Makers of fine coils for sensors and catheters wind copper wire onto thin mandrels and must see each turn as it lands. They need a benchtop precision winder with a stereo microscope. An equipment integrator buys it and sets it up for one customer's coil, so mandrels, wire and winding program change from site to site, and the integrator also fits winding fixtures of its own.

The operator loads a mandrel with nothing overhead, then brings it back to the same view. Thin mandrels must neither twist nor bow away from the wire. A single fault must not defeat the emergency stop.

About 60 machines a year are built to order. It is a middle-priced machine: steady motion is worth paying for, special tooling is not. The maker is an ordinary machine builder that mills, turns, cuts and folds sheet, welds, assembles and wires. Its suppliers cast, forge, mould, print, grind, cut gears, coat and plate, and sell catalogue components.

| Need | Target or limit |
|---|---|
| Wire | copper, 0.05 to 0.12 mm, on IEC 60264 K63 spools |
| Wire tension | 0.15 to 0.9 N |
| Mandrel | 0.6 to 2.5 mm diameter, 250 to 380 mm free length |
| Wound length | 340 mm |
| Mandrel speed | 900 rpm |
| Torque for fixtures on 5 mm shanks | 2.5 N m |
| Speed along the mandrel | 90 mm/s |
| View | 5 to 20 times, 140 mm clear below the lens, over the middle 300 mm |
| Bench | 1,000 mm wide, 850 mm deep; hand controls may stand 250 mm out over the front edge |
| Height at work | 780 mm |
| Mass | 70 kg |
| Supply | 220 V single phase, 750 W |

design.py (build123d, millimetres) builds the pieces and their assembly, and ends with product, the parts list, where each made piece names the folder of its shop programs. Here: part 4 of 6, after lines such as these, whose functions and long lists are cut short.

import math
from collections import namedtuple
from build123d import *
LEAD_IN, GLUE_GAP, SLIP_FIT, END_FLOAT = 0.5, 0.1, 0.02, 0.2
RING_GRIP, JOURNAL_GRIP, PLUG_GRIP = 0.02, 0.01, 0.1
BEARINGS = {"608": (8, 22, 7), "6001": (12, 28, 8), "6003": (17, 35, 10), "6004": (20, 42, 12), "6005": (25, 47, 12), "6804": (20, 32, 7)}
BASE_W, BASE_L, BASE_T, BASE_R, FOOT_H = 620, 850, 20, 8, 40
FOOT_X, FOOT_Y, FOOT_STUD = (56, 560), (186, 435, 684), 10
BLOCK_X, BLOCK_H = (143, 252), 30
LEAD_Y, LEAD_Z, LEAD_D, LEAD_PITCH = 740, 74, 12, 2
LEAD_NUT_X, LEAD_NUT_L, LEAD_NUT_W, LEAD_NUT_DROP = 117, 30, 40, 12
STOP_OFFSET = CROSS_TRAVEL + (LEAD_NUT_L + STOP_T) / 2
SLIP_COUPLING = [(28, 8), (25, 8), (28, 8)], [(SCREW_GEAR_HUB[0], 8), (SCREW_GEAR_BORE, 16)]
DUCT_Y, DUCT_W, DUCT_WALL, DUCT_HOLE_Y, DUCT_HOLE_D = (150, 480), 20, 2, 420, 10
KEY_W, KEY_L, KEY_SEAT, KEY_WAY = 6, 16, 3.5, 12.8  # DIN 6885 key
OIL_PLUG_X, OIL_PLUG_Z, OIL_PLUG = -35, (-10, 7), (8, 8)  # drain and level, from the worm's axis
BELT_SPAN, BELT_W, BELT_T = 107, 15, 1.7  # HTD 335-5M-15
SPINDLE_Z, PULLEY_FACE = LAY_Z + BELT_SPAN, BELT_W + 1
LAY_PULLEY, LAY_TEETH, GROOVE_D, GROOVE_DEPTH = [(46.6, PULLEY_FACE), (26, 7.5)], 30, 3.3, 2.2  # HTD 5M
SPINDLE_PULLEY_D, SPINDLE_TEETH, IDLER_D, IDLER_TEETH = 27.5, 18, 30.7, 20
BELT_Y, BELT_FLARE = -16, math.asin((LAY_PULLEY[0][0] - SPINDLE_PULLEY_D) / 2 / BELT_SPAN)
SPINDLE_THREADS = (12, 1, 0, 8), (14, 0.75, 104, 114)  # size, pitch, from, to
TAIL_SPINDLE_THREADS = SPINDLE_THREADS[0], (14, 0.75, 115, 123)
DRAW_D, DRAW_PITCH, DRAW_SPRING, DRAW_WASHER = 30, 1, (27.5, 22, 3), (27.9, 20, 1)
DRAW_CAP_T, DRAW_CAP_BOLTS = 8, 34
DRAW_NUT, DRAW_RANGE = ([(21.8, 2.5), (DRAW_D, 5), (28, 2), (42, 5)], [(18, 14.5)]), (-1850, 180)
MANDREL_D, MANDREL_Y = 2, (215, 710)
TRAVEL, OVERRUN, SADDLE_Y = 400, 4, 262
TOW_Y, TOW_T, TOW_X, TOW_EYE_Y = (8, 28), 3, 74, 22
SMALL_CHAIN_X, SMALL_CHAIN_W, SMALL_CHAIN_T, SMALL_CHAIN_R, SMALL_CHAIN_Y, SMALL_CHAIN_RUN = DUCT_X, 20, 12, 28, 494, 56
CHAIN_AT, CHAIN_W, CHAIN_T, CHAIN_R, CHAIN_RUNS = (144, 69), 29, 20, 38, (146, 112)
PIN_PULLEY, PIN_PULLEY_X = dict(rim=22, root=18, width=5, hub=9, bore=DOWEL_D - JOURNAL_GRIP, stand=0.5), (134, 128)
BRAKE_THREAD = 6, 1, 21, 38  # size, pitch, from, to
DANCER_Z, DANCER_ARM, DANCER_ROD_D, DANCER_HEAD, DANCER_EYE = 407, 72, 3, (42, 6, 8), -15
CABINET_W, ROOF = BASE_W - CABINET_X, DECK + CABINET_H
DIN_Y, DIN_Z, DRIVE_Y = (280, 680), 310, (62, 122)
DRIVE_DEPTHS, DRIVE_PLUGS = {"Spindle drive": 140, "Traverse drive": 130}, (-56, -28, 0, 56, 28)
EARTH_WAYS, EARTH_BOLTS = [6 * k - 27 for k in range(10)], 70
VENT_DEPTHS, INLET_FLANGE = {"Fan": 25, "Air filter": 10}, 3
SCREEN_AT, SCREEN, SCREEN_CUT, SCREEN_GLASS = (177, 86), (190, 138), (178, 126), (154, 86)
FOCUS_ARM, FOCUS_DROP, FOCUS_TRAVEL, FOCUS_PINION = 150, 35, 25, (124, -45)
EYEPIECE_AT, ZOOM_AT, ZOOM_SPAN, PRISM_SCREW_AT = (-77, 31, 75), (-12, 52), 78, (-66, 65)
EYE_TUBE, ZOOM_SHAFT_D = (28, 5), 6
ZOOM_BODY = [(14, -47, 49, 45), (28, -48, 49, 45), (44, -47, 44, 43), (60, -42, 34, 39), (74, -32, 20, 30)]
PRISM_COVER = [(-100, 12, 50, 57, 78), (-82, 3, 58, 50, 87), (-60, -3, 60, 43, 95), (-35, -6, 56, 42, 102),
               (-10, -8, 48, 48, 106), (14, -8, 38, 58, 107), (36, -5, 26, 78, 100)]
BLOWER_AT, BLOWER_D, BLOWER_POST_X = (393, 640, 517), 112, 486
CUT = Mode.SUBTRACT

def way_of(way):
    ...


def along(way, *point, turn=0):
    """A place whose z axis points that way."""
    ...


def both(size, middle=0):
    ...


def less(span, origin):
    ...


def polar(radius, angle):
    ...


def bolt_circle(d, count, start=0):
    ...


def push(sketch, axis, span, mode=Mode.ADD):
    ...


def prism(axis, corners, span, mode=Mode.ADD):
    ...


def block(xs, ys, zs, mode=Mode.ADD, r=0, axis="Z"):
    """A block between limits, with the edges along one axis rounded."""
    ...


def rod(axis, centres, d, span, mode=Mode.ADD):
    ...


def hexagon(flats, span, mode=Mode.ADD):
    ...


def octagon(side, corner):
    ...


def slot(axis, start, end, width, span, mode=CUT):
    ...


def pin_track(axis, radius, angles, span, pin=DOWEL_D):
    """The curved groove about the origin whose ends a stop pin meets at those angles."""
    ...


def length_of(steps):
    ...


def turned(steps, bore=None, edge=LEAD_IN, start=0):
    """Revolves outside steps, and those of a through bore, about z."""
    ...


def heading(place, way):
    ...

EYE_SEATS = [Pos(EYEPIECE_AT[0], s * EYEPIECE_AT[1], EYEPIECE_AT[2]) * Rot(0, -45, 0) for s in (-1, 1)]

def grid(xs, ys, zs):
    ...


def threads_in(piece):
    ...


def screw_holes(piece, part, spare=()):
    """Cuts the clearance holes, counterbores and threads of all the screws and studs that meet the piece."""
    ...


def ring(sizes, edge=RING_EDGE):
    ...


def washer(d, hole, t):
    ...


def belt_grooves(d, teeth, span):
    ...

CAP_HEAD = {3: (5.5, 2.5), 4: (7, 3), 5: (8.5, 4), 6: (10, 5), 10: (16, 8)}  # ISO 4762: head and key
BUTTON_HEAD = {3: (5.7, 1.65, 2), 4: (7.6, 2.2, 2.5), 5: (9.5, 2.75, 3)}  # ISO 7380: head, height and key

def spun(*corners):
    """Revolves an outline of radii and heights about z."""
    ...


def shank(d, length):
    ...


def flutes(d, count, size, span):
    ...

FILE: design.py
def make_cap_screw(d, length):
    head, key = CAP_HEAD[d]
    with BuildPart() as screw:
        shank(d, length)
        spun((0, 0), (head / 2, 0), (head / 2, 0.9 * d), (head / 2 - 0.1 * d, d), (0, d))
        hexagon(key, (0.45 * d, d), CUT)
    return screw.part


def make_button_screw(d, length):
    head, height, key = BUTTON_HEAD[d]
    with BuildPart() as screw:
        shank(d, length)
        spun((0, 0), (head / 2, 0), (head / 2, 0.15 * height), (0.33 * head, height, 0.25 * head), (0, height))
        hexagon(key, (0.4 * height, height), CUT)
    return screw.part


def make_set_screw(d, length):
    with BuildPart() as screw:
        shank(d, length)
        hexagon(d / 2, (-2, 0), CUT)
    return screw.part


def make_shoulder_screw():
    with BuildPart() as screw:
        turned([(6, 11), (8, 60), (13, 5.5)], edge=0.4, start=-11)
        hexagon(4, (62, 65.5), CUT)
    return screw.part


def make_hand_screw(d, length):
    with BuildPart() as screw:
        shank(d, length)
        turned([(16, 6), (36, 12), (22, 1)], edge=2)
        flutes(43, 7, 12, (6, 18))
    return screw.part


def make_clamp_knob(d, length):
    with BuildPart() as knob:
        shank(d, length)
        turned([(50, 22)], edge=4)
        flutes(51, 24, 3, (0, 22))
    return knob.part

def make_clamp_lever(d, length):
    with BuildPart() as lever:
        shank(d, length)
        turned([(25, 4), (20, 22)], edge=1.5)
        with BuildSketch(Plane.YZ.offset(5)):
            with Locations((0, 18)):
                RectangleRounded(15, 11, 3)
        with BuildSketch(Plane.YZ.offset(62)):
            with Locations((0, 27)):
                RectangleRounded(10, 7, 2)
        loft()
        hexagon(4, (23, 26), CUT)
    return lever.part


def make_tube(d, bore, length):
    return washer(d, bore, length)


def make_nut(d, flats, height):
    with BuildPart() as nut:
        hexagon(flats, (0, height))
        rod("Z", (0, 0), d, (0, height), CUT)
    return nut.part


def make_brake_nut():
    with BuildPart() as nut:
        hexagon(10, (0, 5.2))
        spun((0, 5.2), (4.7, 5.2), (4, 7), (0, 7))
        rod("Z", (0, 0), 6, (0, 7), CUT)
    return nut.part


def make_earth_lug():
    with BuildPart() as lug:
        rod("Z", (0, 0), 8, (0, 0.8))
        block((0, 9), both(3), (0, 0.8))
        rod("X", (0, 2.2), 5, (8, 17))
        rod("Z", (0, 0), 4.3, (0, 0.8), CUT)
    return lug.part


def make_cable_clip():
    with BuildPart() as clip:
        block(both(14), both(20), (0, 1.5), r=2)
        block(both(8), both(14), (0, 7), r=1, axis="X")
        block(both(8), both(11), (1.5, 5.5), CUT)
    return clip.part


def make_bush(steps, bore=0, start=0, edge=0):
    with BuildPart() as bush:
        turned(steps, bore and [(bore, length_of(steps))], edge, start)
    return bush.part


def make_dowel(d, length):
    return make_bush([(d, length)], edge=d / 10)


def make_bearing_ring(size, outer):
    bore, d, width = BEARINGS[size]
    race = bore + 0.32 * (d - bore)
    with BuildPart() as bearing:
        if outer:
            turned([(d, width)], [(race + 0.6, width)], 0.3)
        else:
            turned([(race, width)], [(bore, width)], 0)
    return bearing.part


def make_plug(d, length, head, vent=0):
    with BuildPart() as plug:
        turned([(d, length), (head, 3)], start=-length)
        hexagon(6, (0.5, 3), CUT)
        if vent:
            rod("Z", (0, 0), vent, (-length, 3), CUT)
    return plug.part


def make_duct_plug(hole=0):
    neck = both(DUCT_W - 2 * DUCT_WALL + PLUG_GRIP)
    with BuildPart() as plug:
        block(both(DUCT_W - 0.4), both(DUCT_W - 0.4), (0, 3), r=2)
        block(neck, neck, (-10, 0), r=2)
        if hole:
            rod("Z", (0, 0), hole, (-10, 3), CUT)
    return plug.part


def make_key():
    with BuildPart() as key:
        slot("X", *[(0, z) for z in both(KEY_L - KEY_W)], KEY_W, (0, KEY_W), Mode.ADD)
    return key.part


def make_foot():
    with BuildPart() as foot:
        spun((0, -FOOT_H), (17, -FOOT_H, 3), (20, 0), (4, 0), (4, FOOT_STUD), (0, FOOT_STUD))
    return foot.part


# ---------------------------------------------------------------- bought: guides, screws, belts and chains
def rail_section(width, height, play=0):
    w, top = width / 2 + play, height + play
    half = [(w, 0), (w, 0.3 * height), (w - 2.5, 0.42 * height), (w - 2.5, 0.6 * height), (w, 0.75 * height), (w, top - 1), (w - 1, top)]
    return half + [(-y, z) for y, z in half[::-1]]


def make_rail(name, width, height, length):
    with BuildPart() as rail:
        prism("X", rail_section(width, height), (0, length))
        screw_holes(name, rail.part)
    return rail.part


def make_block(name, length, width, height, rail, nipple=False):
    with BuildPart() as runner:
        block(both(0.66 * length), both(width), (4.5, height))
        block(both(length), both(width - 1), (4.6, height - 0.6), r=2, axis="X")  # end caps and wipers
        prism("X", rail_section(*rail, 0.04), both(length), CUT)
        if nipple:
            add(make_bush([(8, 4), (4.5, 3), (6.5, 4)], edge=1).moved(along("-X", -length / 2, 0, height - 6)))
        blind_threads(name)
    return runner.part


def blind_threads(piece):
    add([Solid.make_cylinder(t.d / 2, t.depth, Plane(t.mouth, z_dir=t.way)) for t in threads_in(piece)], mode=CUT)


LEAD_SCREW = [(8, 138), (LEAD_D, LEAD_NUT_X + STOP_OFFSET - 4), (8 + JOURNAL_GRIP / 2, 8)]
BALL_SCREW = [(8, 12), (10, 34.05), (12, 541), (8, 15)]


def make_lead_screw():
    return make_bush(LEAD_SCREW, start=-LEAD_SCREW[0][1], edge=LEAD_IN)


def make_slip_coupling():
    return ring(SLIP_COUPLING)


def make_ball_nut():
    with BuildPart() as nut:
        turned([(40, 10), (23.98, 30)], [(12.04, 40)], start=-10)
        for ys in ((15, 20), (-20, -15)):
            block(both(40), ys, (-10, 0), CUT)
        screw_holes("Ball nut", nut.part)
    return nut.part


def make_support(name, length, bore):
    with BuildPart() as support:
        prism("Y", [(-30, -22), (30, -22), (30, 10.5), (17, 10.5), (17, 17), (-17, 17), (-17, 10.5), (-30, 10.5)], (0, length))
        rod("Y", (0, 0), bore + 0.04, (0, length), CUT)
        screw_holes(name, support.part)
    return support.part


def make_coupling(d, length, bores):
    with BuildPart() as coupling:
        turned([(d, 0.36 * length), (d - 3, 0.28 * length), (d, 0.36 * length)], [(bore, length / 2) for bore in bores])
    return coupling.part


def make_spindle_pulley():
    with BuildPart() as pulley:
        turned([(32, 2), (SPINDLE_PULLEY_D, PULLEY_FACE), (32, 1)], [(12, PULLEY_FACE + 3)], 0.3)
        belt_grooves(SPINDLE_PULLEY_D, SPINDLE_TEETH, (2, PULLEY_FACE + 2))
        blind_threads("Spindle pulley")
    return pulley.part


def make_idler_wheel():
    with BuildPart() as wheel:
        turned([(35, 1), (IDLER_D, PULLEY_FACE), (35, 1)], [(18.6, PULLEY_FACE + 2)], 0.3)
        belt_grooves(IDLER_D, IDLER_TEETH, (1, PULLEY_FACE + 1))
    return wheel.part


def make_spindle_locknut():
    with BuildPart() as nut:
        turned([(22, 4)], [(12, 4)])
        with PolarLocations(11, 4):
            Box(4, 3, 8, mode=CUT)
    return nut.part


def make_wire_pulley(rim, root, width, hub, bore, stand):
    flank = width / 2 - 0.8
    return make_bush([(rim, 0.5), ((rim, root), flank), (root, 0.6), ((root, rim), flank), (rim, 0.5)], hub + 0.06, stand)


def make_pulley_hub(rim, root, width, hub, bore, stand):
    return washer(hub, bore, stand + width + PIN_PULLEY["stand"])


def make_belt():
    small, large = SPINDLE_PULLEY_D / 2 + 0.03, LAY_PULLEY[0][0] / 2 + 0.03
    flare = math.degrees(BELT_FLARE)
    with BuildPart() as belt:
        with BuildSketch(Plane.XZ):
            for t, mode in ((BELT_T, Mode.ADD), (0, CUT)):
                (a, b), (c, d) = polar(small + t, flare), polar(large + t, flare)
                with BuildLine():
                    upper = ThreePointArc((a, b), (0, small + t), (-a, b))
                    lower = ThreePointArc((-c, d - BELT_SPAN), (0, -BELT_SPAN - large - t), (c, d - BELT_SPAN))
                    Line(upper @ 1, lower @ 0)
                    Line(lower @ 1, upper @ 0)
                make_face(mode=mode)
        extrude(amount=BELT_W / 2, both=True)
    return belt.part


def make_collet():
    with BuildPart() as collet:
        spun((MANDREL_D / 2, -13), (3.66, -13), (5.5, 0), (5.5, 3), (4, 4.5), (MANDREL_D / 2, 4.5))
        block(both(0.3), both(12), (-10, 5), CUT)
        block(both(12), both(0.3), (-13, 1), CUT)
    return collet.part


def make_collet_nut():
    with BuildPart() as nut:
        spun((7, 0), (9.5, 0), (9.5, 11.5), (4, 11.5), (5.6, 9.9), (5.6, 8.5), (7, 8.5))
        with PolarLocations(10.5, 6):
            with Locations((0, 0, 9)):
                Box(4, 10, 6, mode=CUT)
    return nut.part


def chain_links(width, thick, r, runs, pitch, ends):
    """A hollow chain that bends about z; its runs lie along +x at y = -r and +r and end in plain brackets."""
    wall = 2
    for t, span, mode in ((thick / 2, (0, width), Mode.ADD), (thick / 2 - wall, (wall, width - wall), CUT)):
        with BuildSketch(mode=Mode.PRIVATE) as band:
            with BuildLine():
                ThreePointArc((0, -r - t), (-r - t, 0), (0, r + t))
                Polyline((0, r + t), (runs[1], r + t), (runs[1], r - t), (0, r - t))
                ThreePointArc((0, r - t), (t - r, 0), (0, t - r))
                Polyline((0, t - r), (runs[0], t - r), (runs[0], -r - t), (0, -r - t))
            make_face()
        push(band.sketch, "Z", span, mode)
    count = round(math.pi * r / pitch)
    joints = [Rot(0, 0, 180 * k / count) * Pos(0, r) for k in range(count + 1)]
    joints += [Pos(k * pitch, y) for y, run in zip((-r, r), runs) for k in range(1, int((run - ends - 0.3 * pitch) / pitch) + 1)]
    with Locations(*[joint * Pos(0, 0, width / 2) for joint in joints]):
        Box(0.6 * pitch, thick + 4, width - 2 * wall, mode=CUT)
        with Locations((0, 0, -width / 2), (0, 0, width / 2)):
            Box(1, thick + 4, 1.6, mode=CUT)
            Cylinder(thick / 6, 1.6, mode=CUT)


def make_drag_chain():
    fixed, moving = CHAIN_RUNS
    with BuildPart() as chain:
        chain_links(CHAIN_W, CHAIN_T, CHAIN_R, CHAIN_RUNS, 27, 26)
        block((fixed - 24, fixed - 3), both(10, -CHAIN_R), (CHAIN_W - 2, CHAIN_W), CUT)
        block((moving - 26, moving), both(CHAIN_T, CHAIN_R), (CHAIN_W - 2, BLOCK_H))
        block((moving - 24, moving - 3), both(10, CHAIN_R), (0, 2), CUT)
        block((fixed - 3.6, fixed), both(CHAIN_T, -CHAIN_R), (0, 1.2), CUT)
        screw_holes("Drag chain", chain.part)
    return chain.part


def make_cable_tie():
    with BuildPart() as tie:
        block((0, 3.6), both(CHAIN_T + 2.4), (0, CHAIN_W + 1.2), r=1.2, axis="X")
        block((0, 3.6), both(CHAIN_T), (1.2, CHAIN_W), CUT)
    return tie.part


def make_small_drag_chain():
    runs = SMALL_CHAIN_Y - SADDLE_Y - TOW_Y[0], SMALL_CHAIN_RUN
    with BuildPart() as chain:
        chain_links(SMALL_CHAIN_W, SMALL_CHAIN_T, SMALL_CHAIN_R, runs, 18, 20)
        for run, y in zip(runs, both(2 * SMALL_CHAIN_R)):
            block((run - 18, run), (y - SMALL_CHAIN_T, y), (2, SMALL_CHAIN_W - 2), CUT)
        screw_holes("Small drag chain", chain.part)
    return chain.part


# ---------------------------------------------------------------- bought: motors and sensors
def make_servo(name, frame, length, pilot, bolts, shaft, reach):
    encoder = 0.25 * length
    with BuildPart() as case:
        block(both(frame), both(frame), (-6, 0), r=frame / 15)
        for side, span in ((frame, (-0.24 * length, -6)), (frame - 2, (-0.26 * length, -6)), (frame, (encoder + 1 - length, -0.26 * length)),
                           (frame - 3, (-length, -6))):
            prism("Z", octagon(side, frame / 10), span)
        rod("Z", bolt_circle(bolts + 3, 4, 45), frame / 8 + 7, (-length, -6), CUT)
        rod("Z", (0, 0), pilot - 0.02, (0, 3))
        for z in (-0.55 * length, encoder / 2 - length):  # power and encoder plugs
            block(both(16), (frame / 2 - 2, frame / 2 + 10), both(16, z), r=2, axis="Y")
        rod("Z", (0, 0), frame / 2 + 0.1, (encoder - length - 0.05, -11.95), CUT)
        rod("Z", (0, 0), shaft + 0.06, (-12, 3), CUT)
        screw_holes(name, case.part)
    return case.part


def make_servo_rotor(frame, length, pilot, bolts, shaft, reach):
    return make_bush([(frame / 2, 0.75 * length - 12), (shaft, 12 + reach)], start=-0.75 * length, edge=LEAD_IN)


def make_feed_motor():
    with BuildPart() as case:
        prism("Z", octagon(42, 4), (-38, -16))
        prism("Z", octagon(40, 4), (-39, -38))
        block(both(42), both(42), (-52, -39), r=7)
        fillet(case.faces().sort_by(Axis.Z)[0].edges(), 3)
        rod("Z", (0, 0), 24, (-52, -51.5), CUT)
        ties = [p[:2] for p in grid(both(29), both(29), 0)]
        rod("Z", ties, 6, (-52, -49), CUT)
        rod("Z", ties, 5, (-51, -49))
        rod("Z", (0, 0), 22.1, (-36.05, -16), CUT)
        rod("Y", (0, -27), 12, (-21, -14), CUT)
    return case.part


def make_feed_motor_face():
    with BuildPart() as face:
        prism("Z", octagon(42, 2), (-16, 0))
        rod("Z", (0, 0), 22, (0, 2))
        rod("Z", (0, 0), 22.1, (-16, -9.95), CUT)
        rod("Z", (0, 0), 5.06, (-10, 2), CUT)
        rod("Y", (0, -9), 12, (-21, -14), CUT)
        blind_threads("Feed motor face")
    return face.part


def make_feed_rotor():
    with BuildPart() as rotor:
        turned([(22, 26), (5, 34)], start=-36)
        block((2, 3), both(5), (8, 24), CUT)
    return rotor.part


def make_dancer_sensor():
    with BuildPart() as case:
        block(both(24), both(24), (0, 14), r=2)
        rod("Z", (0, 0), 12, (4, 8), CUT)
        rod("Z", (0, 0), 8.06, (1, 14), CUT)
        pin_track("Z", 6.5, both(40, -90), (4, 8), 4)
        screw_holes("Dancer sensor", case.part)
    return case.part


def make_dancer_shaft():
    with BuildPart() as shaft:
        turned([(8, 2.05), (11.8, 3.9), (8, 15.05)], edge=0, start=2)
        rod("Z", (0, -6.5), 4, (4.05, 7.95))
        rod("Y", (0, 19), DANCER_ROD_D + GLUE_GAP, both(8), CUT)
    return shaft.part


def make_slot_sensor():
    with BuildPart() as sensor:
        block((3, 13), both(26), (0, 3), r=2)
        block(both(8), both(14), (0, 18))
        block(both(8), both(5), (8, 18), CUT)
        block((4, 26), both(12), (0, 8))
        screw_holes("Slot sensor", sensor.part)
    return sensor.part


def make_junction_box():
    with BuildPart() as box:
        block(both(16), both(64), (0, 3), r=3)
        block(both(26), both(48), (0, 20), r=3)
        screw_holes("Junction box", box.part)
    return box.part


def make_limit_sensor():
    with BuildPart() as sensor:
        block(both(28), both(12), (0, 7.5), r=1)
        screw_holes("Limit sensor", sensor.part)
    return sensor.part


# ---------------------------------------------------------------- bought: controls
def make_drive(name):
    depth = DRIVE_DEPTHS[name]
    with BuildPart() as drive:
        block(both(44), both(162), (0, 4), r=2)
        block(both(44), both(140), (4, depth), r=2)
        for k in range(9):
            block((-22, -14), both(8, 14 * k - 56), (10, depth - 20), CUT)
        for y in DRIVE_PLUGS:  # motor, encoder, control, mains and safe-torque-off plugs
            block(both(14), both(24, y), (depth, depth + 10))
        screw_holes(name, drive.part)
    return drive.part


def make_din_rail():
    half = [(13.5, 0), (13.5, 6.5), (17.5, 6.5), (17.5, 7.5), (12.5, 7.5), (12.5, 1)]  # EN 60715 TH35-7.5
    with BuildPart() as rail:
        prism("X", half + [(-y, z) for y, z in half[::-1]], less(DIN_Y, DIN_Y[0]))
        screw_holes("DIN rail", rail.part)
    return rail.part


def make_din_device(width, height, depth):
    """A case that clips on the rail, with a row of terminals above and below."""
    with BuildPart() as case:
        block(both(width), both(height), (4.5, depth - 15))
        block(both(width), both(height - 36), (depth - 15, depth))
        block(both(width), both(35.1), (6.45, 7.5), CUT)
        block(both(width), both(33.8), (4.5, 6.45), CUT)
        with Locations((0, 0, depth - 15)):
            with GridLocations(9, height - 18, int(width // 9), 2):
                Hole(2.2, 3)
    return case.part


def make_line_filter():
    with BuildPart() as can:
        block(both(94), both(16), (0, 2), r=4)
        block(both(70), both(50), (0, 30), r=3)
        screw_holes("Line filter", can.part)
    return can.part


def make_earth_bar():
    with BuildPart() as bar:
        block(both(EARTH_BOLTS + 12), both(9), (0, 9))
        rod("Z", [(x, 0) for x in EARTH_WAYS], 5, (9, 13))
        screw_holes("Earth bar", bar.part)
    return bar.part


def make_fan():
    with BuildPart() as fan:
        block(both(80), both(80), (0, 25), r=4)
        rod("Z", (0, 0), 76, (0, 25), CUT)
        rod("Z", (0, 0), 32, (0, 23))
        block(both(78), both(4), (0, 3))
        block(both(4), both(78), (0, 3))
        with PolarLocations(25, 7):
            with Locations((0, 0, 13)):
                Box(22, 18, 1.2, rotation=(45, 0, 0))
        screw_holes("Fan", fan.part)
    return fan.part


def make_air_filter():
    with BuildPart() as guard:
        block(both(84), both(84), (0, 10), r=4)
        with GridLocations(0, 8, 1, 8):
            Box(60, 6, 20, mode=CUT)
        screw_holes("Air filter", guard.part)
    return guard.part


def make_mains_inlet():
    with BuildPart() as inlet:
        block(both(50), both(56), (-INLET_FLANGE, 0), r=4)
        block(both(27), both(47), (-3, 32), r=2)
        block(both(23), (3, 20), (-3, 12), CUT, 3)
        block(both(18), (-20, -8), (-6, -3))
        screw_holes("Mains inlet", inlet.part)
    return inlet.part


def make_touchscreen():
    with BuildPart() as screen:
        block(both(SCREEN[0]), both(SCREEN[1]), (0, 6), r=4)
        chamfer(screen.faces().sort_by(Axis.Z)[-1].edges(), 1.5)
        block(both(SCREEN_CUT[0] - 1), both(SCREEN_CUT[1] - 1), (-28, 0), r=2)
        block(both(SCREEN_GLASS[0]), both(SCREEN_GLASS[1]), (4, 6), CUT)
        blind_threads("Touchscreen")
    return screen.part


def make_screen_glass():
    with BuildPart() as glass:
        block(both(SCREEN_GLASS[0]), both(SCREEN_GLASS[1]), (4, 5.5))
    return glass.part


def make_screen_clip():
    with BuildPart() as clip:
        prism("X", [(1, 0), (7, 0), (7, -2), (3, -2), (3, -29), (-13, -29), (-13, -27), (1, -27)], both(12))
        screw_holes("Screen clip", clip.part)
    return clip.part


def make_stop_button():
    with BuildPart() as button:
        spun((0, -14), (11, -14), (11, 2), (14.5, 2), (14.5, 12), (10, 12), (10, 20), (20, 22), (20, 31, 5), (6, 34, 10), (0, 34))
    return button.part


def make_stop_guard():
    with BuildPart() as guard:
        spun((11.15, 0), (29.5, 0), (29.5, 1), (22, 1), (24, 32), (22, 32), (20, 2), (11.15, 2))
        block(both(60), both(26), (18, 45), CUT, 8, "X")
    return guard.part


def make_stop_contacts():
    with BuildPart() as contacts:
        rod("Z", (0, 0), 30, (-8, 0))
        block(both(30), both(38), (-48, -8), r=2)
        rod("Z", (0, 0), 22, (-15, 0), CUT)
    return contacts.part


# ---------------------------------------------------------------- bought: microscope
DOVETAIL = [(106, -10), (114, -14), (114, -4), (117.5, -4), (117.5, 4), (114, 4), (114, 14), (106, 10)]
FOCUS_PEG = (20, -58)


def oval(u0, u1, v0, v1, fullness):
    """Points round a section between an ellipse and a rectangle."""
    def swell(c):
        return math.copysign(abs(c) ** (2 / fullness), c)

    return [((u0 + u1) / 2 + (u1 - u0) / 2 * swell(c), (v0 + v1) / 2 + (v1 - v0) / 2 * swell(s)) for c, s in bolt_circle(2, 16, 11.25)]


def make_microscope():
    with BuildPart() as cover:
        for x, *limits in PRISM_COVER:
            with BuildSketch(Plane.YZ.offset(x)):
                with BuildLine():
                    Spline(*oval(*limits, 2.6), periodic=True)
                make_face()
        loft()
        split(bisect_by=Plane(EYEPIECE_AT, z_dir=(1, 0, -1)))
        split(bisect_by=Plane((36, 0, 94), z_dir=(-1, 0, 0.4)))
    with BuildPart() as head:
        for z, front, back, half in ZOOM_BODY:
            with BuildSketch(Plane.XY.offset(z)):
                with BuildLine():
                    Spline(*oval(front, back, -half, half, 2.6), periodic=True)
                make_face()
        loft()
        add(cover.part)
        add(cover.part.mirror(Plane.XZ))
        spun((0, -90), (20, -90), (20, -93), (24, -93), (24, -66), (28, -66), (35, -40, 120), (37.5, -15), (36, -15), (36, -12.5), (37.95, -12.5),
             (37.95, 8), (42, 8), (42, 15), (0, 15))  # 76 mm seat
        for side in (-1, 1):
            rod("Y", ZOOM_AT, 30, (side * 20, side * ZOOM_SPAN / 2))
            rod("Y", ZOOM_AT, 35, (side * ZOOM_SPAN / 2, side * 70), CUT)
            rod("Y", PRISM_SCREW_AT, 8, (side * 48, side * 70), CUT)
            rod("Y", PRISM_SCREW_AT, 5.5, (side * 47, side * 50))
        rod("Y", ZOOM_AT, ZOOM_SHAFT_D + 0.05, both(ZOOM_SPAN), CUT)
        with Locations(*EYE_SEATS):
            Cylinder(EYE_TUBE[0] / 2, 2 * EYE_TUBE[1] + 4, mode=CUT)
    return head.part


def make_eyepiece():
    with BuildPart() as eyepiece:
        turned([EYE_TUBE, (38, 6), (35, 21), (37, 5), (35, 2), (37, 6), (34, 3), (36, 17), (30, 3), (35, 8)], edge=0.8, start=-EYE_TUBE[1])
        rod("Z", (0, 0), 24, (67, 71), CUT)
    return eyepiece.part


def make_zoom_knobs():
    with BuildPart() as knobs:
        turned([(33, 20), (ZOOM_SHAFT_D, ZOOM_SPAN), (33, 20)], edge=2, start=-ZOOM_SPAN / 2 - 20)
        flutes(33.6, 24, 2, both(ZOOM_SPAN + 40))
    return knobs.part


def make_ring_light():
    with BuildPart() as light:
        spun((24, 0), (30, 0), (31, -9), (39, -9, 3), (39, -28, 3), (24, -28))
        block((26, 64), both(36), (-28, -6), r=3)
        rod("X", (-8, -16), 14, (64, 74))  # dimmer knob
        with PolarLocations(0, 3, 180):
            add(make_bush([(3, 12), (7, 5)], start=28).moved(along("+X", 0, 0, -4.5)))  # thumb screws
    return light.part


def make_focus_carrier():
    with BuildPart() as carrier:
        rod("Z", (0, 0), 86, (-12, 8))
        prism("Y", [(25, 8), (106, 8, 4), (106, -76), (74, -76, 3), (74, -14, 5), (25, -12)], both(50))
        prism("Z", DOVETAIL, (-76, 4))
        rod("X", FOCUS_PEG, 4, (106, 111))
        rod("Z", (0, 0), 76, (-20, 8), CUT)  # 76 mm ring
        for side in (-25, 25):
            rod("Y", [(74, 1), (80, -28)], 4, both(3, side), CUT)
        blind_threads("Focus carrier")
    return carrier.part


def make_focus_block():
    with BuildPart() as body:
        prism("Z", [(106.05, -27, 2), (FOCUS_ARM + 26, -27, 18), (FOCUS_ARM + 26, 27, 18), (106.05, 27, 2)], (-106, -8))
        prism("Z", [(x + 0.05, y + math.copysign(0.08, y)) for x, y in DOVETAIL], (-106, -8), CUT)
        slot("X", *[(FOCUS_PEG[0], z) for z in both(2 * FOCUS_TRAVEL - 0.2, FOCUS_PEG[1])], 4.2, (106, 112))
        block((FOCUS_ARM + 16, FOCUS_ARM + 26), both(54), (-15, -8), CUT)
        rod("Z", (FOCUS_ARM, 0), 25.04, (-106, -8), CUT)
        rod("Y", FOCUS_PINION, 12.06, both(54), CUT)
        blind_threads("Focus block")
    return body.part


def make_focus_knobs():
    with BuildPart() as knobs:
        turned([(45, 30), (12, 54.1), (45, 30)], edge=3, start=-57.05)
        flutes(46, 28, 2.5, both(120))
        for end in both(114.1):
            rod("Z", (0, 0), 33, both(2, end), CUT)
    return knobs.part


def make_blower():
    r = BLOWER_D / 2
    with BuildPart() as blower:
        spun((r - 3, -16), (r, -16, 2), (r, 16, 2), (r - 3, 16))
        rod("Z", (0, 0), 40, (-16, 18))
        for ring_r in (27, 35, 43):
            spun((ring_r, 13), (ring_r + 3, 13), (ring_r + 3, 16), (ring_r, 16))
        with PolarLocations(r / 2 + 8, 12):
            with Locations((0, 0, 14)):
                Box(r - 19, 3, 3)
        with PolarLocations(33, 7):
            Box(32, 34, 1.5, rotation=(30, 0, 0))
        block(both(16), (-70, 2 - r), (6, 14))
        rod("Z", (0, -70), 22, (6, 26))
    return blower.part


def make_blower_stand():
    with BuildPart() as stand:
        turned([(30, 4), (20, 36)], edge=1)
        block((BLOWER_AT[0] - BLOWER_POST_X - 9, 0), both(12), both(18, BLOWER_AT[2] - 70 - ROOF), r=4, axis="Y")
        blind_threads("Blower stand")
    return stand.part


# ---------------------------------------------------------------- parts list
ALUMINIUM, SHEET_ALUMINIUM, SHEET_STEEL, STAINLESS = "aluminium 6061-T6", "aluminium 5052-H32", "steel DC01", "stainless steel 303"
BRIGHT, BLACK, CHARCOAL = "aluminium", "#1f1f21 anodised aluminium", "#3e3e3e anodised aluminium"
WHITE, BLUE, PALE = "#d6d4cf paint", "#2f8fd0 paint", "#c4c4be paint"
SPINDLE_SERVO = "AC servo motor 220 V 400 W, 60 frame, 1.27 N m, 3000 rpm, 17-bit encoder"
TRAVERSE_SERVO = "AC servo motor 220 V 100 W, 40 frame, 0.32 N m, 3000 rpm, 17-bit encoder"
FEED_STEPPER = "closed-loop stepper motor NEMA 17 with encoder and driver, 24 V 1.2 A, 0.25 N m"
BALL_SET = "ball screw SFU1205 x 602 with flanged nut, ends machined"
IDLER = "toothed idler pulley HTD 20-5M-15 with flanges, on two sealed ball bearings, bore 15"
WORM_SET = "worm gear set 5:1, centres 33, module 2, 11 N m in oil: hardened and ground worm shaft with ends machined, throated bronze wheel"
LARGE_PULLEY, SMALL_PULLEY = (f"ceramic wire guide pulley {size} on ball bearings" for size in ("22 x 5, bore 6,", "15 x 4, bore 3,"))
TENSION = "wire tension sensor 2 N with ceramic roller, 24 V"
DANCER_POT = "dancer potentiometer 500 ohm with return spring, adjustable from 15 to 150 N mm"
HMI = "7-inch touchscreen 24 V 7 W"
FOCUS_MOUNT = "microscope focus mount, rack and pinion with friction brake, 76 mm ring, 50 mm travel"
ZOOM_HEAD = "stereo zoom microscope head 7-45x with 10x eyepieces and 0.5x lens"
BLOWER = "ionising bench fan 24 V 6 W on its stand"
STANDARDS = {"Cap screw": "ISO4762", "Button screw": "ISO7380", "Set screw": "ISO4026"}


def made(material, finish, **more):
    return {"material": material, "finish": finish, **more}


def bought(name, finish=None, grams=None, **more):
    return {"bought": name, **({"finish": finish, "grams": grams} if finish else {}), **more}


def thread(male, d, pitch, start, end, way="+Z", at=(0, 0, 0)):
    ends = [[round(v, 3) for v in Vector(at) + way_of(way) * s] for s in (start, end)]
    return {"male": male, "d": d, "pitch": pitch, "from": ends[0], "to": ends[1]}


PIECES = {
    "Base": made(ALUMINIUM, "#b4b9bf paint"),
    "Foot": bought("rubber machine foot 40 x 40 with M8 stud", "black rubber", 55, threads=[thread(True, 8, 1.25, 0, FOOT_STUD)]),
    "Cross rail": bought("profile rail HGR20 x 340", "steel", 750),
    "Far rail": bought("profile rail HGR20T x 340, tapped from below", "steel", 760),
    "Datum pin": bought("ISO2338 6x12"),
    "Rail cap": bought("rail hole cap C5", "#1f8a5b plastic", 0.2, material="PP"),
    "Cross block": bought("linear guide block HGH20CA", "steel", 300),
    "Cross stop": made(ALUMINIUM, BRIGHT),
    "Rear wall": made(ALUMINIUM, BRIGHT),
    "Front wall": made(ALUMINIUM, BRIGHT),
    "Lead nut": made("phosphor bronze", "bronze", threads=[thread(False, LEAD_D, LEAD_PITCH, *both(LEAD_NUT_L), "+X")]),
    "Lead screw": bought("trapezoidal lead screw Tr12x2 x 330, ends machined", "steel", 200,
                         threads=[thread(True, LEAD_D, LEAD_PITCH, 0, LEAD_SCREW[1][1]), thread(True, 8, 1.25, -138, -128)]),
    "Lead screw locknut": bought("ISO4035 M8"),
    "Slip coupling": bought("clamp-hub friction slip coupling 28 x 24, bores 16 and 8, set to 0.6 N m", "steel", 70),
    "Crank felt": made("felt", "grey felt"),
    "Slot sensor": bought("slot photo sensor 24 V NPN with plug", "black plastic", 8),
    "Cross flag": made(SHEET_STEEL, "black paint"),
    "Drag chain": bought("drag chain 16 x 25, R38, with end brackets", "black plastic", 130, material="PA6"),
    "Cable tie": bought("cable tie 3.6 x 140", "white plastic", 1, material="PA6"),
    "Junction box": bought("passive sensor distribution box, 6 ways, 24 V 2 A", "black plastic", 45),
    "Near cheek": made(ALUMINIUM, WHITE),
    "Far cheek": made(ALUMINIUM, WHITE),
    "Crank cover": made(SHEET_STEEL, WHITE),
    "Lead screw cover": made(SHEET_ALUMINIUM, WHITE),
    "Helical gear": made("steel C45", "blackened steel"),
    "Crank shaft": made("alloy steel 42CrMo4", "blackened steel"),
    "Crank spacer": made(ALUMINIUM, BRIGHT),
    "Crank arm": made(ALUMINIUM, "#8f9092 paint"),
    "Grip": made("acetal (POM)", "black plastic"),
    "Shoulder screw": bought("shoulder screw ISO 7379 8 x 60, M6", "steel", 27, threads=[thread(True, 6, 1, 0, -11)]),
    "Floor": made(ALUMINIUM, BLACK),
    "Front stay": made(ALUMINIUM, BLACK),
    "Rear stay": made(ALUMINIUM, BLACK),
    "Front plate": made(ALUMINIUM, CHARCOAL),
    "Rear plate": made(ALUMINIUM, CHARCOAL),
    "Handle": made("stainless steel 304", "stainless steel"),
    "Handle washer": bought("large washer ISO 7093 M5", "stainless steel", 1.5),
    "Tray": made("stainless steel 304", "stainless steel"),
    "Chain shelf": made("aluminium 6063-T6", BLACK),
    "Cable duct": made("aluminium 6063-T6", BLACK),
    "Duct plug": bought("ribbed square tube end plug 20 x 2", "black plastic", 2, material="PP"),
    "Duct entry": bought("ribbed square tube end plug 20 x 2 with cable hole", "black plastic", 2, material="PP"),
    "Duct grommet": bought("rubber grommet 10 x 6", "black rubber", 1, material="rubber"),
    "Cable clip": bought("self-adhesive cable clip 14 x 20", "black plastic", 1, material="PA6"),
    "Skirt": made(SHEET_ALUMINIUM, BLACK),
    "Head guard": made(SHEET_ALUMINIUM, BLACK),
    "Tail guard": made(SHEET_ALUMINIUM, BLACK),
    "Small drag chain": bought("drag chain 8 x 16, R28, with end brackets", "black plastic", 50, material="PA6"),
    "Left shelf": made(SHEET_ALUMINIUM, "#6c6b6b paint"),
    "Tray spacer": made(ALUMINIUM, BRIGHT),
    "Cover spacer": made(ALUMINIUM, BRIGHT),
    "Clear cover": made("acrylic", "clear"),
    "Head block": made(ALUMINIUM, BRIGHT),
    "Face plate": made(ALUMINIUM, BRIGHT),
    "Bearing flange": made(ALUMINIUM, BRIGHT),
    "Motor adapter": made(ALUMINIUM, BRIGHT),
    "Nose": made(STAINLESS, "stainless steel"),
    "Front seal": bought("lip seal 25x42x6", "black rubber", 10, material="rubber NBR"),
    "Rear seal": bought("lip seal 20x35x7", "black rubber", 8, material="rubber NBR"),
    "Worm seal": bought("lip seal 12x22x7", "black rubber", 5, material="rubber NBR"),
    "Sealing cap": bought("sealing cap 28 x 4", "dark grey plastic", 5, material="rubber NBR"),
    "Wheel shaft": made("alloy steel 42CrMo4", "steel"),
    "Worm wheel": bought(WORM_SET, "bronze", 160, material="phosphor bronze"),
    "Wheel spacer": made(STAINLESS, "stainless steel"),
    "Lay bush": made(STAINLESS, "stainless steel"),
    "Lay shaft": made("steel C45", "blackened steel"),
    "Inner sleeve": made("aluminium 6063-T6", BLACK),
    "Outer sleeve": made("aluminium 6063-T6", BLACK),
    "Cover flange": made(ALUMINIUM, BLACK),
    "Spiral cover": bought("telescopic spiral spring cover 20 x 38, 20 to 250 long, 15 N", "blackened steel", 90),
    "Key": bought("parallel key DIN 6885 A 6x6x16", "steel", 4),
    "Worm": bought(WORM_SET, "steel", 225, material="alloy steel 42CrMo4"),
    "Adapter plug": bought("push-in blanking plug 16", "black plastic", 2, material="PP"),
    "Filler plug": bought("vented filler plug M10 with sintered breather and seal", "blackened steel", 14, threads=[thread(True, 10, 1.5, 0, -10)]),
    "Oil plug": bought("socket screw plug M8 x 8, coated with thread sealant", "zinc steel", 2, threads=[thread(True, 8, 1.25, 0, -OIL_PLUG[1])]),
    "Spindle coupling": bought("clamp-hub jaw coupling 30 x 32, bores 12 and 14", "aluminium", 45),
    "Spindle motor": bought(SPINDLE_SERVO, "black paint", 950),
    "Spindle rotor": bought(SPINDLE_SERVO, "steel", 350),
    "Head dowel": bought("ISO2338 6x16"),
    "Lay pulley": made(ALUMINIUM, BLACK),
    "Tail pulley": made(ALUMINIUM, BLACK),
    "Idler bush": made(STAINLESS, "stainless steel"),
    "Lay arm": made(ALUMINIUM, BLACK),
    "Pulley keeper": made("acetal (POM)", "black plastic"),
    "Belt": bought("high-torque timing belt HTD 335-5M-15, 450 N", "black rubber", 20, material="rubber CR"),
    "Idler hub": bought(IDLER, "steel", 10),
    "Idler wheel": bought(IDLER, "aluminium", 25),
    "Stock": made(ALUMINIUM, BLACK),
    "Stock foot": made(ALUMINIUM, BLACK),
    "Tail foot": made(ALUMINIUM, BLACK),
    "Stock dowel": bought("ISO2338 6x24"),
    "Clamp bar": made("mild steel S235", "blackened steel"),
    "Spindle": made("alloy steel 42CrMo4", "steel", threads=[thread(True, *t) for t in SPINDLE_THREADS]),
    "Tail spindle": made("alloy steel 42CrMo4", "steel", threads=[thread(True, *t) for t in TAIL_SPINDLE_THREADS]),
    "Draw cap": made(ALUMINIUM, BLACK, threads=[thread(False, DRAW_D, DRAW_PITCH, 0, DRAW_CAP_T)]),
    "Draw nut": made(STAINLESS, "stainless steel", threads=[thread(True, DRAW_D, DRAW_PITCH, DRAW_NUT[0][0][1], length_of(DRAW_NUT[0][:2]))]),
    "Draw washer": bought("hardened shim ring 20 x 28 x 1", "steel", 2.3),
    "Draw spring": bought("crest-to-crest wave spring 22 x 27.5, free height 6.5, 45 N/mm", "steel", 3),
    "Spindle cap": made(ALUMINIUM, BLACK),
    "Outer spacer": made(ALUMINIUM, BRIGHT),
    "Wave spring": bought("bearing preload wave spring 21 x 27.5, free height 2.3, 60 N", "steel", 1),
    "Bearing spacer": made(STAINLESS, "stainless steel"),
    "Pulley spacer": made(STAINLESS, "stainless steel"),
    "Spindle pulley": bought("timing pulley HTD 18-5M-15, bore 12", "aluminium", 25),
    "Spindle locknut": bought("bearing locknut KM1, M12x1", "steel", 7, threads=[thread(False, 12, 1, 0, 4)]),
    "Collet": bought("collet ER11, 2 mm", "steel", 7),
    "Collet nut": bought("collet nut ER11-A", "blackened steel", 12, threads=[thread(False, 14, 0.75, 0, 8.5)]),
    "Mandrel": bought("ground mandrel 2 x 495", "stainless steel", 12, prop=True),
    "Bed": made(ALUMINIUM, BLACK),
    "Bed leg": made(ALUMINIUM, BLACK),
    "Motor plate": made(ALUMINIUM, BRIGHT),
    "Long rail": bought("profile rail EGR15U x 500", "steel", 620),
    "Long block": bought("linear guide block EGH15SA", "steel", 90),
    "Fixed support": bought("fixed bearing unit BK10, angular-contact pair", "zinc steel", 350),
    "Free support": bought("floating bearing unit BF10", "blackened steel", 280),
    "Ball screw": bought(BALL_SET, "steel", 480, threads=[thread(True, 10, 1, 12, 23)]),
    "Ball nut": bought(BALL_SET, "steel", 130),
    "Ball screw locknut": bought("bearing locknut RN10, M10x1", "steel", 8, threads=[thread(False, 10, 1, 0, 7)]),
    "Traverse coupling": bought("clamp-hub disc coupling 25 x 25, bores 8", "aluminium", 25),
    "Traverse motor": bought(TRAVERSE_SERVO, "dark grey paint", 370),
    "Traverse rotor": bought(TRAVERSE_SERVO, "steel", 110),
    "Saddle": made(ALUMINIUM, BLACK),
    "Nut bracket": made(ALUMINIUM, BLACK),
    "Guide post": made(ALUMINIUM, BRIGHT),
    "Traverse flag": made(SHEET_STEEL, "black paint"),
    "Tow arm": made(SHEET_STEEL, "black paint"),
    "Limit sensor": bought("inductive proximity sensor 24 V NPN, 12 x 28, range 4", "black plastic", 15),
    "Buffer": bought("rubber buffer 10 x 8 with M4 stud", "black rubber", 3, threads=[thread(True, 4, 0.7, 0, -6)]),
    "Nozzle": bought("ruby-tipped wire guide nozzle 2 x 20, bore 0.15 for 0.1 mm wire", "stainless steel", 0.4),
    "Nozzle holder": made(STAINLESS, "stainless steel"),
    "Steady": made("acetal (POM)", "black plastic"),
    "Tension sensor": bought(TENSION, "stainless steel", 10, threads=[thread(True, 5, 0.8, 0, -7)]),
    "Tension roller": bought(TENSION, "white plastic", 2),
    "Feed flange": made(ALUMINIUM, BLACK),
    "Capstan": made(STAINLESS, "stainless steel"),
    "Feed motor": bought(FEED_STEPPER, "#3a3836 paint", 170),
    "Feed motor face": bought(FEED_STEPPER, "aluminium", 60),
    "Feed rotor": bought(FEED_STEPPER, "steel", 70),
    "Feed plug": bought("keyed M12 cable plug, 4 A", "black plastic", 15, threads=[thread(True, 12, 1, 0, -6)]),
    "Guide pin": bought("ISO2338 6x60"),
    "Eye stud": made(STAINLESS, "stainless steel"),
    "Eyelet": bought("ceramic eyelet 4 x 6", "white plastic", 0.3),
    "Pin pulley hub": bought(LARGE_PULLEY, "steel", 2),
    "Pin pulley": bought(LARGE_PULLEY, "black plastic", 3),
    "Wire pulley hub": bought(SMALL_PULLEY, "steel", 1),
    "Wire pulley": bought(SMALL_PULLEY, "black plastic", 1),
    "Pulley bracket": made(SHEET_STEEL, "black paint"),
    "Upright": made(ALUMINIUM, BRIGHT),
    "Gusset": made(ALUMINIUM, BRIGHT),
    "Wire eye": bought("flanged ceramic eyelet 6 x 26", "grey plastic", 2),
    "Spool peg": made(ALUMINIUM, BRIGHT),
    "Brake peg": made(STAINLESS, "stainless steel", threads=[thread(True, *BRAKE_THREAD)]),
    "Brake felt": made("felt", "grey felt"),
    "Spool": bought("spool K63 of 0.1 mm wire", "copper", 230, prop=True),
    "Brake washer": bought("large washer ISO 7093 M6", "stainless steel", 3),
    "Brake spring": made("spring steel", "steel"),
    "Brake nut": bought("ISO7040 M6"),
    "Dancer sensor": bought(DANCER_POT, "black plastic", 20),
    "Dancer shaft": bought(DANCER_POT, "steel", 8),
    "Dancer rod": made("stainless spring steel 301", "stainless steel"),
    "Dancer head": made(ALUMINIUM, BLACK),
    "Front pillar": made("aluminium 6063-T6", "#b4b9bf paint"),
    "Rear pillar": made("aluminium 6063-T6", "#b4b9bf paint"),
    "Front panel": made(SHEET_ALUMINIUM, WHITE),
    "Roof": made(SHEET_ALUMINIUM, WHITE),
    "Side panel": made(SHEET_ALUMINIUM, WHITE),
    "Rear cover": made(SHEET_ALUMINIUM, WHITE),
    "Motor tunnel": made(SHEET_ALUMINIUM, "dark grey paint"),
    "Grommet": bought("rubber grommet 32 x 1", "black rubber", 4, material="rubber"),
    "Roof grommet": bought("rubber grommet 32 x 2.5", "black rubber", 4, material="rubber"),
    "Lamp grommet": bought("rubber grommet 14 x 1", "black rubber", 1, material="rubber"),
    "Backing plate": made(ALUMINIUM, BRIGHT),
    "Electrical plate": made(SHEET_ALUMINIUM, BRIGHT),
    "Spindle drive": bought("AC servo drive 220 V 400 W, 2.8 A, 8.4 A peak, two-channel safe torque off", "dark grey plastic", 850),
    "Traverse drive": bought("AC servo drive 220 V 100 W, 1 A, 3 A peak, two-channel safe torque off", "dark grey plastic", 750),
    "DIN rail": bought("DIN rail TH35-7.5 x 400", "zinc steel", 130),
    "PLC": bought("PLC 24 V, 16 in, 16 out, 3 pulse axes, 2 analogue inputs", "dark grey plastic", 450),
    "Safety relay": bought("safety relay 24 V, two channels, two instant and two delayed 6 A contacts, delay set to 0.5 s", "yellow plastic", 180),
    "Power supply": bought("DIN rail power supply 220 V to 24 V 5 A 120 W", "grey plastic", 560),
    "Contactor": bought("contactor 9 A, 24 V coil, with mirror contact", "grey plastic", 350),
    "Breaker": bought("circuit breaker two-pole C6 230 V", "white plastic", 200),
    "Terminal block": bought("DIN rail terminal strip, 7 ways, 24 A", "grey plastic", 80),
    "Line filter": bought("mains filter 250 V 6 A", "zinc steel", 180),
    "Interface board": made("FR4", "green plastic"),
    "Standoff": bought("STANDOFF M3x10"),
    "Earth bar": bought("brass earth terminal bar, 10 ways", "brass", 50),
    "Clinch stud": bought("STUD M4x10"),
    "Weld stud": bought("weld stud ISO 13918 PT M4x10, AlMg3", "aluminium", 0.4, material=SHEET_ALUMINIUM, threads=[thread(True, 4, 0.7, 1.4, 10)]),
    "Earth nut": bought("ISO4032 M4"),
    "Nut M3": bought("ISO4032 M3"),
    "Nut M4": bought("ISO4032 M4"),
    "Earth lug": bought("crimp ring terminal M4, 1.5 mm2", "zinc steel", 0.7),
    "Toothed washer": bought("toothed lock washer DIN 6798 A 4.3", "zinc steel", 0.2),
    "Fan": bought("fan 80 x 25, 24 V 2 W", "black plastic", 80),
    "Air filter": bought("fan filter guard 80", "black plastic", 25),
    "Mains inlet": bought("IEC C14 inlet with two-pole switch and fuse, 250 V 6.3 A", "black plastic", 40),
    "Console": made(SHEET_STEEL, BLUE),
    "Console right side": made(SHEET_STEEL, BLUE),
    "Console left side": made(SHEET_STEEL, BLUE),
    "Touchscreen": bought(HMI, "#2c3038 plastic", 480),
    "Screen glass": bought(HMI, "#687183 plastic", 80),
    "Screen clip": bought("panel mounting clip", "zinc steel", 8),
    "Stop button": bought("emergency stop mushroom head, 22 mm, twist release", "#d0454e plastic", 30, threads=[thread(True, 22, 1, 2, -14)]),
    "Stop guard": bought("emergency stop guard collar 60", "#dcb52c plastic", 14),
    "Stop contacts": bought("switch block with ring nut, 2 NC contacts, 24 V 3 A", "black plastic", 35, threads=[thread(False, 22, 1, 0, -15)]),
    "Reset button": bought("metal push button 16 mm, 1 NO, 24 V 2 A", "stainless steel", 18, threads=[thread(True, 16, 1, 0, -28)]),
    "Reset nut": bought("panel nut M16x1", "steel", 3, threads=[thread(False, 16, 1, 0, 3)]),
    "Post foot": made(ALUMINIUM, BLACK),
    "Collar": made(ALUMINIUM, BLACK),
    "Post": made("steel C45", "chrome"),
    "Stop pin": bought("ISO2338 6x12"),
    "Tilt pin": bought("ISO2338 4x12"),
    "Tilt lining": bought("friction washer 30 x 21 x 1 of resin-bonded clutch lining, friction 0.4", "dark grey plastic", 0.7),
    "Safety washer": bought("shaft end washer 32 x 6.6 x 3", "blackened steel", 18),
    "Boom bush": bought("self-lubricating polymer plain bush 25 x 28 x 12", "dark grey plastic", 2, material="acetal (POM)"),
    "Lever washer": bought("ISO7089 M8"),
    "Cross clamp": made(ALUMINIUM, BLACK),
    "Boom": made("steel C45", "chrome"),
    "Knuckle": made(ALUMINIUM, BLACK),
    "Drop rod": made(ALUMINIUM, BLACK),
    "Boom plug": bought("ribbed tube end plug 25 x 5", "grey plastic", 4, material="PP"),
    "Stop ring": bought("clamp-type shaft collar 25 x 45 x 15", "blackened steel", 125),
    "Focus block": bought(FOCUS_MOUNT, PALE, 380),
    "Focus carrier": bought(FOCUS_MOUNT, PALE, 300),
    "Focus knobs": bought(FOCUS_MOUNT, "black plastic", 110),
    "Microscope": bought(ZOOM_HEAD, PALE, 1050,
                         threads=[thread(False, EYE_TUBE[0], 0.75, 0, EYE_TUBE[1] + 2, heading(eye, "-Z"), eye.position) for eye in EYE_SEATS]),
    "Eyepiece": bought(ZOOM_HEAD, "black plastic", 110, threads=[thread(True, EYE_TUBE[0], 0.75, 0, -EYE_TUBE[1])]),
    "Zoom knobs": bought(ZOOM_HEAD, "#3a3836 plastic", 30),
    "Ring light": bought("clamp-on LED ring light 24 V 4 W", PALE, 110),
    "Blower": bought(BLOWER, "#54507f plastic", 200),

    "Blower stand": bought(BLOWER, "grey paint", 90),
    "Bearing 608 inner": bought("BEARING 608"),
    "Bearing 608 outer": bought("BEARING 608"),
    "Bearing 6001 inner": bought("BEARING 6001"),
    "Bearing 6001 outer": bought("BEARING 6001"),
    "Bearing 6003 inner": bought("BEARING 6003"),
    "Bearing 6003 outer": bought("BEARING 6003"),
    "Bearing 6004 inner": bought("BEARING 6004"),
    "Bearing 6004 outer": bought("BEARING 6004"),
    "Bearing 6005 inner": bought("BEARING 6005"),
    "Bearing 6005 outer": bought("BEARING 6005"),
    "Bearing 6804 inner": bought("BEARING 6804"),
    "Bearing 6804 outer": bought("BEARING 6804"),
    "Clinch nut": bought("CLINCH M4"),
    "Hand screw M8x20": bought("aluminium star knob 36 with M8x20 stud", "aluminium", 35, threads=[thread(True, 8, 1.25, 0, -20)]),
    "Clamp knob M8x20": bought("fluted knob 50 with M8x20 stud", "black plastic", 45, threads=[thread(True, 8, 1.25, 0, -20)]),
    "Clamp lever M8x16": bought("adjustable clamp lever 63 with brass-tipped M8x16 stud", "black paint", 68, threads=[thread(True, 8, 1.25, 0, -16)]),
    "Clamp lever M8x40": bought("adjustable clamp lever 63 with M8x40 stud", "black paint", 76, threads=[thread(True, 8, 1.25, 0, -40)]),
}
